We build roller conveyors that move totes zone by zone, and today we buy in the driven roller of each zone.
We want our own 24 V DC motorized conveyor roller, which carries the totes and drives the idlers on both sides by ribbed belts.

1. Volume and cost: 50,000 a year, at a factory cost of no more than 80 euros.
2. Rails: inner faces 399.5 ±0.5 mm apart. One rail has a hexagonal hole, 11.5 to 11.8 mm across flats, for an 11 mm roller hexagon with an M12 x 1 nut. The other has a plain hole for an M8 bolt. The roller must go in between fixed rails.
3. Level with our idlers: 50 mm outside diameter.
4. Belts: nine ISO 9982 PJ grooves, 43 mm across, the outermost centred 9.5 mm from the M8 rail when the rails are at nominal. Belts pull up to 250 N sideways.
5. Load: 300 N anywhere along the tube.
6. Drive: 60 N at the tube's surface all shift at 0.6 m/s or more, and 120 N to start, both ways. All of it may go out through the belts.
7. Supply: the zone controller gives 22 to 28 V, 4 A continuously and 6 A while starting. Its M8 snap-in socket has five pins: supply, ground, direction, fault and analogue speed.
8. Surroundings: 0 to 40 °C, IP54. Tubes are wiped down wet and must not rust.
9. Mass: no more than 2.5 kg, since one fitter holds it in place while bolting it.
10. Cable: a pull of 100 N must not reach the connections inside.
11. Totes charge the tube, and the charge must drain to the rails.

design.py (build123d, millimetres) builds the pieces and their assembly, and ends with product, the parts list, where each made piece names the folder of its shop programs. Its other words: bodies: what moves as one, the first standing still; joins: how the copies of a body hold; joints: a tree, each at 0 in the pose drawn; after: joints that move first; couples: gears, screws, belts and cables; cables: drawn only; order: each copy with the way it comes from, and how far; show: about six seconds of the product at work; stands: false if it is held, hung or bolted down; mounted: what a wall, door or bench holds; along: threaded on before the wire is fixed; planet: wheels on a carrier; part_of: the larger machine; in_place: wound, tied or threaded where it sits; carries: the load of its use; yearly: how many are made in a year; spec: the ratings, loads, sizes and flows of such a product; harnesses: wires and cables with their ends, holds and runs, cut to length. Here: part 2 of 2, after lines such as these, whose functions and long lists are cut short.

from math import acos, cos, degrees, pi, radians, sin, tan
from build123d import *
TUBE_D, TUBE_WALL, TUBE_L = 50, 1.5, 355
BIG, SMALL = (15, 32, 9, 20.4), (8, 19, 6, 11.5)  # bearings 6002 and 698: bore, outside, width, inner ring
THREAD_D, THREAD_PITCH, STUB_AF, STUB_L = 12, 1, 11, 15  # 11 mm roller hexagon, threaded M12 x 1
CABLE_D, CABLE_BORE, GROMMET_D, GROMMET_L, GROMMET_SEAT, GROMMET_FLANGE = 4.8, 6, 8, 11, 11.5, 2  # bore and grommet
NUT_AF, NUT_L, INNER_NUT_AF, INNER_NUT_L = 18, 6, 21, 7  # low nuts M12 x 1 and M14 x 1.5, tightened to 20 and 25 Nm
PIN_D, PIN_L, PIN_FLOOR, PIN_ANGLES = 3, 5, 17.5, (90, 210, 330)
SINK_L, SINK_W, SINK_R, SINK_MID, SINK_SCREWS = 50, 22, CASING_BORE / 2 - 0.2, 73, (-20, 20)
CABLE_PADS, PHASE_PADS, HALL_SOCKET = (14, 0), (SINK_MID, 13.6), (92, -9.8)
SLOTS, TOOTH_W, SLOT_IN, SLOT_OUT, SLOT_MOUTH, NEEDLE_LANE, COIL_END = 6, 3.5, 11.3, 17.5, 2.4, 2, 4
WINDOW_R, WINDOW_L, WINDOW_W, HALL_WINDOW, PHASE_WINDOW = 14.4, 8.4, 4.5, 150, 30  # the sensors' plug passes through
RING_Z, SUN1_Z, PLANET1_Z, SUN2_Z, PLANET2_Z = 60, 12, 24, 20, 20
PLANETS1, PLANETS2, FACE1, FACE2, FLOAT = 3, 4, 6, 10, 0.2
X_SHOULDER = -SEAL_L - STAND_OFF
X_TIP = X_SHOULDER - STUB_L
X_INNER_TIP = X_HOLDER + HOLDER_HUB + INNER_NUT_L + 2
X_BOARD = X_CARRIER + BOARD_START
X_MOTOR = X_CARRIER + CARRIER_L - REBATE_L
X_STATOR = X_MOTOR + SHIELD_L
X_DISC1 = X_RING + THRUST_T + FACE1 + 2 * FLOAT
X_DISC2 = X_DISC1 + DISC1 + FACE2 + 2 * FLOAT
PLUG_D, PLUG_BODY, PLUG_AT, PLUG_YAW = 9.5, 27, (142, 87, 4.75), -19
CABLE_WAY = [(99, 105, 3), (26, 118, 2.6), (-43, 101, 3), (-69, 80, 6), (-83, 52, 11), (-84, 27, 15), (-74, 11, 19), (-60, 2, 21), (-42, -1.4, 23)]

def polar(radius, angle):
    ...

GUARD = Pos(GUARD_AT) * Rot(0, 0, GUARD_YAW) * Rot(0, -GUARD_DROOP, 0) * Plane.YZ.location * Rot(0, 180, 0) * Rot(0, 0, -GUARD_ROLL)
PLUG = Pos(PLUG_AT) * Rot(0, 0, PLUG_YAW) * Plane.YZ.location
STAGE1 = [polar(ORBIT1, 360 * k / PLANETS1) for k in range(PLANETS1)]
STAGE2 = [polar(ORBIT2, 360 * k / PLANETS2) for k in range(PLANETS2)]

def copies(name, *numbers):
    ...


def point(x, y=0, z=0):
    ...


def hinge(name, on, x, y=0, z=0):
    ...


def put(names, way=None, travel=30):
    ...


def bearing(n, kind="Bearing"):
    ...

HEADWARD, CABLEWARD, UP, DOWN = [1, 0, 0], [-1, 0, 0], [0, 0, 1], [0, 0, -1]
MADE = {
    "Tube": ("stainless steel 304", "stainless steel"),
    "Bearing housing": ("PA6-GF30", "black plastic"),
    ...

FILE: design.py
BOUGHT = {
    # All bearings are ordered 2RS, with a rubber seal on each side, and the 6002 with C3 clearance
    "Bearing inner ring": {"bought": "BEARING 6002"},
    "Bearing outer ring": {"bought": "BEARING 6002"},
    "Motor bearing inner ring": {"bought": "BEARING 698"},
    "Motor bearing outer ring": {"bought": "BEARING 698"},
    "Nut": {"bought": "ISO4035 M14x1.5"},
    "Rail nut": {"bought": "serrated low lock nut M12x1, 18 across flats", "material": "cold-heading steel C10C", "finish": "zinc steel",
                 "threads": [{"male": False, "d": THREAD_D, "pitch": THREAD_PITCH, "from": [0, 0, 0], "to": [0, 0, NUT_L]}]},
    "Cable ring": {"bought": "strain relief crimp ring for 5 mm cable", "material": "brass C260"},
    "Circlip": {"bought": "circlip DIN 471 15x1", "material": "stainless spring steel 301", "flexible": True},
    "E-clip": {"bought": "DIN6799 9"},
    "Spring pin": {"bought": "spring pin ISO 8752 3x5", "material": "spring steel"},
    "First dowel": {"bought": "hardened dowel pin ISO 8734 4x10", "material": "bearing steel 100Cr6"},
    "Second dowel": {"bought": "hardened dowel pin ISO 8734 4x16", "material": "bearing steel 100Cr6"},
    "Board screw": {"bought": "TAPPING 2.2x9.5"},
    "Sink screw": {"bought": "ISO7045 M3x8"},
    "Shim": {"bought": "shim ring DIN 988 3x6x1", "material": "spring steel"},
    "Planet shim": {"bought": "hardened shim ring DIN 988 4x8x0.2", "material": "spring steel"},
    "Hall screw": {"bought": "ISO7045 M2x5"},
    "Wave washer": {"bought": "bearing preload wave washer 18.5 x 15 x 0.2, 3 waves, free height 1.6", "material": "spring steel"},
    "Magnet ring": {"bought": "extruded bonded NdFeB ring magnet 19 x 14 x 56, 4 poles", "material": "magnet NdFeB", "finish": "dark grey paint", "grams": 44},
    "Plug": {"bought": "M8 snap-in plug, 5 pins, 30 V 4 A, moulded on its cable", "material": "TPU", "finish": "black plastic", "grams": 3},
}
FIRST, SECOND = range(1, PLANETS1 + 1), range(1, PLANETS2 + 1)
PINS = {f"Spring pin-{n}": [0, *polar(1, a)] for n, a in enumerate(2 * PIN_ANGLES, 1)}
CORES = [("1", "+24V", "0.5 mm2", "brown", 3.8), ("2", "DIR", "0.14 mm2", "white", 0.01), ("3", "GND", "0.5 mm2", "blue", 3.8),
         ("4", "FAULT", "0.14 mm2", "black", 0.01), ("5", "SPEED", "0.14 mm2", "grey", 0.01)]
CABLE_CURVE = Spline(PLUG_AT, *CABLE_WAY, tuple(point(X_TIP)), tangents=(-Plane(PLUG).z_dir, Vector(HEADWARD)))
CABLE_LAY = [list(CABLE_CURVE @ (k / 28)) for k in range(1, 29)]
RATIO1, RATIO2 = 1 + RING_Z / SUN1_Z, 1 + RING_Z / SUN2_Z

product = {
    "name": "Motorized conveyor roller, 24 V DC",
    "yearly": 50000,
    "part_of": "roller conveyor",
    "stands": False,
    "mounted": ["Fixed shaft-1", "Idle shaft-1"],
    "pieces": {**{name: {"folder": name.lower().replace(" ", "_").replace("-", "_"), "material": material, "finish": finish}
                  for name, (material, finish) in MADE.items()}, **BOUGHT},
    "bodies": {
        "frame": ["Fixed shaft-1", "Idle shaft-1"],
        "rotor": ["Rotor shaft-1", "Magnet ring-1", *copies("Motor bearing inner ring", 1, 2)],
        "carrier": ["First carrier-1", *copies("First dowel", *FIRST)],
        "roller": ["Tube-1", "Bearing housing-1", "Poly-V head-1", *copies("End seal", 1, 2), *copies("Bearing outer ring", 1, 4, 5),
                   "Drive ring-1", "Coupling hub-1", "E-clip-1", "Output shaft-1", *copies("Bearing inner ring", 2, 3),
                   *copies("Second dowel", *SECOND), *copies("Planet shim", *SECOND)],
        **{f"first planet {n}": [f"First planet-{n}"] for n in FIRST},
        **{f"second planet {n}": [f"Second planet-{n}"] for n in SECOND},
    },
    "joins": [
        *[[plug, "Tube-1", "crimp"] for plug in ("Bearing housing-1", "Poly-V head-1")],  # pressed in, then rolled over
        ["End seal-1", "Bearing housing-1", "snap"], ["End seal-2", "Poly-V head-1", "snap"],
        ["Spacer-1", "Fixed shaft-1", "press"], ["Spacer-2", "Idle shaft-1", "press"],
        ["Circlip-1", "Fixed shaft-1", "snap"], ["Circlip-2", "Idle shaft-1", "snap"], ["E-clip-1", "Output shaft-1", "snap"],
        *[[f"Bearing inner ring-{n}", "Output shaft-1", "press"] for n in (2, 3)],  # on the two standing shafts they are a sliding fit
        *[[f"Bearing outer ring-{n}", f"{seat}-1", "press"]
          for n, seat in enumerate(("Bearing housing", "Output holder", "Output holder", "Poly-V head", "Poly-V head"), 1)],
        ["Grommet-1", "Fixed shaft-1", "press"], ["Cable ring-1", "Grommet-1", "crimp"], ["Cable guard-1", "Rail nut-1", "snap"],
        ["Shaft holder-1", "Fixed shaft-1", "glue"],  # retaining compound takes up the play and seals the cartridge
        *[[piece, "Casing-1", "glue"] for piece in ("Shaft holder-1", "Ring gear-1")],
        ["Output holder-1", "Casing-1", "crimp"],  # set in retaining compound, then rolled over
        *[[f"{screw} screw-{n}", piece, "glue"] for screw, piece in (("Sink", "Heat sink-1"), ("Hall", "Rear shield-1")) for n in (1, 2)],  # thread locker
        ["Nut-1", "Fixed shaft-1", "glue"],  # thread locker
        *[[piece, "Casing-1", "glue"] for piece in ("Heat sink-1", "Stator-1")],  # elastic, heat-conducting, injected through the ports once the casing is shut
        *[[pin, "Casing-1", "press"] for pin in PINS],
        *[[pin, "Shaft holder-1", "press"] for pin in copies("Spring pin", 1, 2, 3)],  # the other three key the ring gear
        *[[piece, "Stator-1", "glue"] for piece in ("Winding-1", "Rear shield-1", "Front shield-1")],  # on the winding it is varnish
        *[[piece, "Rotor shaft-1", "glue"] for piece in ("Magnet ring-1", "Motor bearing inner ring-1")],  # the rear journal slips into its bearing
        ["Motor bearing inner ring-2", "Rotor shaft-1", "press"],
        *[[f"First dowel-{n}", "First carrier-1", "press"] for n in FIRST],
        *[[f"Second dowel-{n}", "Output shaft-1", "press"] for n in SECOND],
        ["Drive ring-1", "Coupling hub-1", "overmould"], ["Drive ring-1", "Tube-1", "press"],
    ],
    "joints": [
        hinge("rotor", "frame", X_STATOR), hinge("carrier", "frame", X_DISC1), hinge("roller", "frame", BIG[2] / 2),
        *[hinge(f"first planet {n}", "carrier", X_DISC1 - FACE1 / 2, y, z) for n, (y, z) in zip(FIRST, STAGE1)],
        *[hinge(f"second planet {n}", "roller", X_DISC2 - FACE2 / 2, y, z) for n, (y, z) in zip(SECOND, STAGE2)],
    ],
    "couples": [
        {"follows": "carrier", "drive": "rotor", "ratio": 1 / RATIO1, "between": ["First planet-1", "Rotor shaft-1"], "planet": True},
        {"follows": "roller", "drive": "carrier", "ratio": 1 / RATIO2, "between": ["Second planet-1", "First carrier-1"], "planet": True},
        *[{"follows": f"first planet {n}", "drive": "carrier", "ratio": -RING_Z / PLANET1_Z,
           "between": [f"First planet-{n}", "Ring gear-1"], "planet": True} for n in FIRST],
        *[{"follows": f"second planet {n}", "drive": "roller", "ratio": -RING_Z / PLANET2_Z,
           "between": [f"Second planet-{n}", "Ring gear-1"], "planet": True} for n in SECOND],
    ],
    "order": [
        put("Fixed shaft-1"), put("Shaft holder-1", HEADWARD), put("Nut-1", HEADWARD),
        put("Plug-1", UP), put("Grommet-1", HEADWARD),  # the plug's cable is threaded through the shaft, and the grommet pushed home over it
        put("Cable ring-1", HEADWARD),
        {"group": "rotor", "steps": [put("Rotor shaft-1"), put("Magnet ring-1", CABLEWARD, 80), put(bearing(2, "Motor bearing"), HEADWARD)]},
        {"group": "stator", "steps": [put("Stator-1"), {"put": ["Winding-1"], "in_place": "wound"}]},
        {"group": "motor", "steps": [
            put("Rear shield-1"), put("Wave washer-1", HEADWARD), put(bearing(1, "Motor bearing"), HEADWARD),
            put("Hall board-1", HEADWARD), put(copies("Hall screw", 1, 2), HEADWARD),
            put("@stator", HEADWARD), put("@rotor", HEADWARD, 90), put("Front shield-1", HEADWARD, 40)]},  # a jig guides the rotor against the magnet's pull
        put("Driver board-1", UP), put("@motor", HEADWARD),  # in a nest; cable and phases are soldered while the board's underside is bare
        {"group": "sink", "steps": [put("Heat sink-1"), put("Thermal pad-1", UP), put(copies("Shim", 1, 2), UP)]},
        put("@sink", DOWN), put(copies("Sink screw", 1, 2), UP), put("Board carrier-1", DOWN), put(copies("Board screw", 1, 2, 3, 4), UP),
        put("Casing-1", HEADWARD, 250), put("Ring gear-1", HEADWARD, 55),  # the keyed stack sets the ring's notches under the casing's holes
        *[put(pin, way, 10) for pin, way in PINS.items()],
        put("Thrust washer-1", HEADWARD, 55), put(copies("First planet", *FIRST), HEADWARD, 55),
        {"group": "carrier", "steps": [put("First carrier-1"), put(copies("First dowel", *FIRST), CABLEWARD)]},
        put("@carrier", HEADWARD, 55), put(copies("Second planet", *SECOND), HEADWARD, 50),
        {"group": "output shaft", "steps": [
            put("Output shaft-1"), put(copies("Second dowel", *SECOND), CABLEWARD), put(copies("Planet shim", *SECOND), CABLEWARD)]},
        {"group": "output", "steps": [put("Output holder-1"), put(bearing(3), CABLEWARD), put(bearing(2), CABLEWARD), put("@output shaft", CABLEWARD, 55)]},
        put("@output", HEADWARD, 50),
        {"group": "coupling", "steps": [put("Coupling hub-1"), {"put": ["Drive ring-1"], "in_place": "poured"}]},  # vulcanised on in its mould
        put("@coupling", HEADWARD), put("E-clip-1", [0, -1, 0]),
        put("Tube-1", CABLEWARD, 380),  # the drive ring enters last, dry, through the lead-in of its bored seat; the press bears on the hub
        {"group": "cable end", "steps": [put("Bearing housing-1"), put(bearing(1), CABLEWARD)]},
        put("@cable end", CABLEWARD, 50), put("Circlip-1", CABLEWARD), put("Spacer-1", CABLEWARD), put("End seal-1", CABLEWARD),
        {"group": "head", "steps": [
            put("Poly-V head-1"), put(bearing(4), HEADWARD), put(bearing(5), HEADWARD), put("Idle shaft-1", CABLEWARD, 60),
            put("Circlip-2", HEADWARD), put("Spacer-2", HEADWARD), put("End seal-2", HEADWARD)]},
        put("@head", HEADWARD),
        put("Rail nut-1", CABLEWARD),  # like the tube and its cable end, it comes over the plug and along the cable
        put("Cable guard-1", list(-Plane(GUARD).y_dir), 20),
    ],
    "harnesses": [
        {"name": "Supply", "after": "Plug-1",
         "ends": {"plug": {"on": "Plug-1", "by": "mould", "at": list(PLUG_AT), "out": list(-Plane(PLUG).z_dir)},
                  "jacket": {"by": "strip", "at": point(X_INNER_TIP + 7), "along": HEADWARD},
                  "board": {"board": "Driver board-1", "ref": "J1", "after": "Driver board-1"}},
         "holds": {"grommet": {"by": "Grommet-1", "at": point(X_INNER_TIP - 2), "along": HEADWARD, "after": "Grommet-1"}},
         "runs": [{"via": ["plug", 431, *CABLE_LAY, point(0), "grommet", 9, "jacket"], "dressed": True},
                  ["jacket", 30, point(X_BOARD + 9, 0, 8), "board"]],
         "cables": [{"kind": "2x0.5+3x0.14 PUR cable", "d": CABLE_D, "from": "plug", "to": "jacket",
                     "cores": [[net, pin, pin, f"{colour} {size}", amps] for pin, net, size, colour, amps in CORES]}],
         "wires": [[net, f"jacket.{pin}", f"board.{pin}", f"{size} {colour}", amps] for pin, net, size, colour, amps in CORES]},
        {"name": "Phases", "after": "@motor",
         "ends": {"coils": {"on": "Winding-1", "by": "lead", "at": point(X_STATOR - COIL_END - 1, *polar(WINDOW_R - 0.3, PHASE_WINDOW)),
                            "out": CABLEWARD, "row": [0, *polar(1, PHASE_WINDOW - 90)], "pitch": 1.8},
                  "board": {"board": "Driver board-1", "ref": "J2"}},
         "runs": [["coils", 65, point(X_MOTOR, *polar(WINDOW_R, PHASE_WINDOW)), point(X_BOARD + SINK_MID + 12, 9, 11), "board"]],
         "wires": [[net, f"coils.{pin}", f"board.{pin}", f"AWG20 PTFE {colour}", 3.1]
                   for pin, net, colour in ((1, "U", "yellow"), (2, "V", "red"), (3, "W", "black"))]},
        {"name": "Sensors", "after": "Hall board-1",
         "ends": {"hall": {"board": "Hall board-1", "ref": "J1", "out": CABLEWARD},
                  "board": {"board": "Driver board-1", "ref": "J3", "after": "@motor"}},
         "runs": [["hall", 35, point(X_MOTOR, *polar(WINDOW_R, HALL_WINDOW)), point(X_BOARD + HALL_SOCKET[0] + 6, -9, 12), "board"]],
         "wires": [[net, f"hall.{pin}", f"board.{pin}", f"AWG28 PTFE {colour}", 0.02]
                   for pin, (net, colour) in enumerate((("+5V", "red"), ("H1", "yellow"), ("H2", "green"), ("H3", "blue"), ("GND", "black")), 1)]},
    ],
    "show": [{"move": {"rotor": 360 * RATIO1 * RATIO2}, "seconds": 6, "steady": True}],
    "carries": [{"on": ["Tube-1"], "newtons": 350}],
    "spec": {
        "volts": 24, "watts": 50, "ip": 54, "size": [None, None, TUBE_D], "grams": 2250,  # watts at the tube; it draws about 66
        # The hexagon is fixed, hollow and threaded on its corners, where an idler's is sprung and solid
        "mates": [["Fixed shaft-1", "hex roller", point(X_SHOULDER), CABLEWARD], ["Fixed shaft-1", "M12x1"], ["Idle shaft-1", "M8"]],
        "work": [{"drive": "rotor", "by": "motor", "out": "roller", "travel": 360 / (RATIO1 * RATIO2), "newtons": 1750, "rated": 86}],
        "loads": [{"joint": "roller", "newton_metres": 3.5}, {"on": "Poly-V head-1", "newtons": 300, "way": [0, 1, 0]}],
    },
}
product["pieces"]["Tube"]["set"] = product["pieces"]["Casing"]["set"] = True
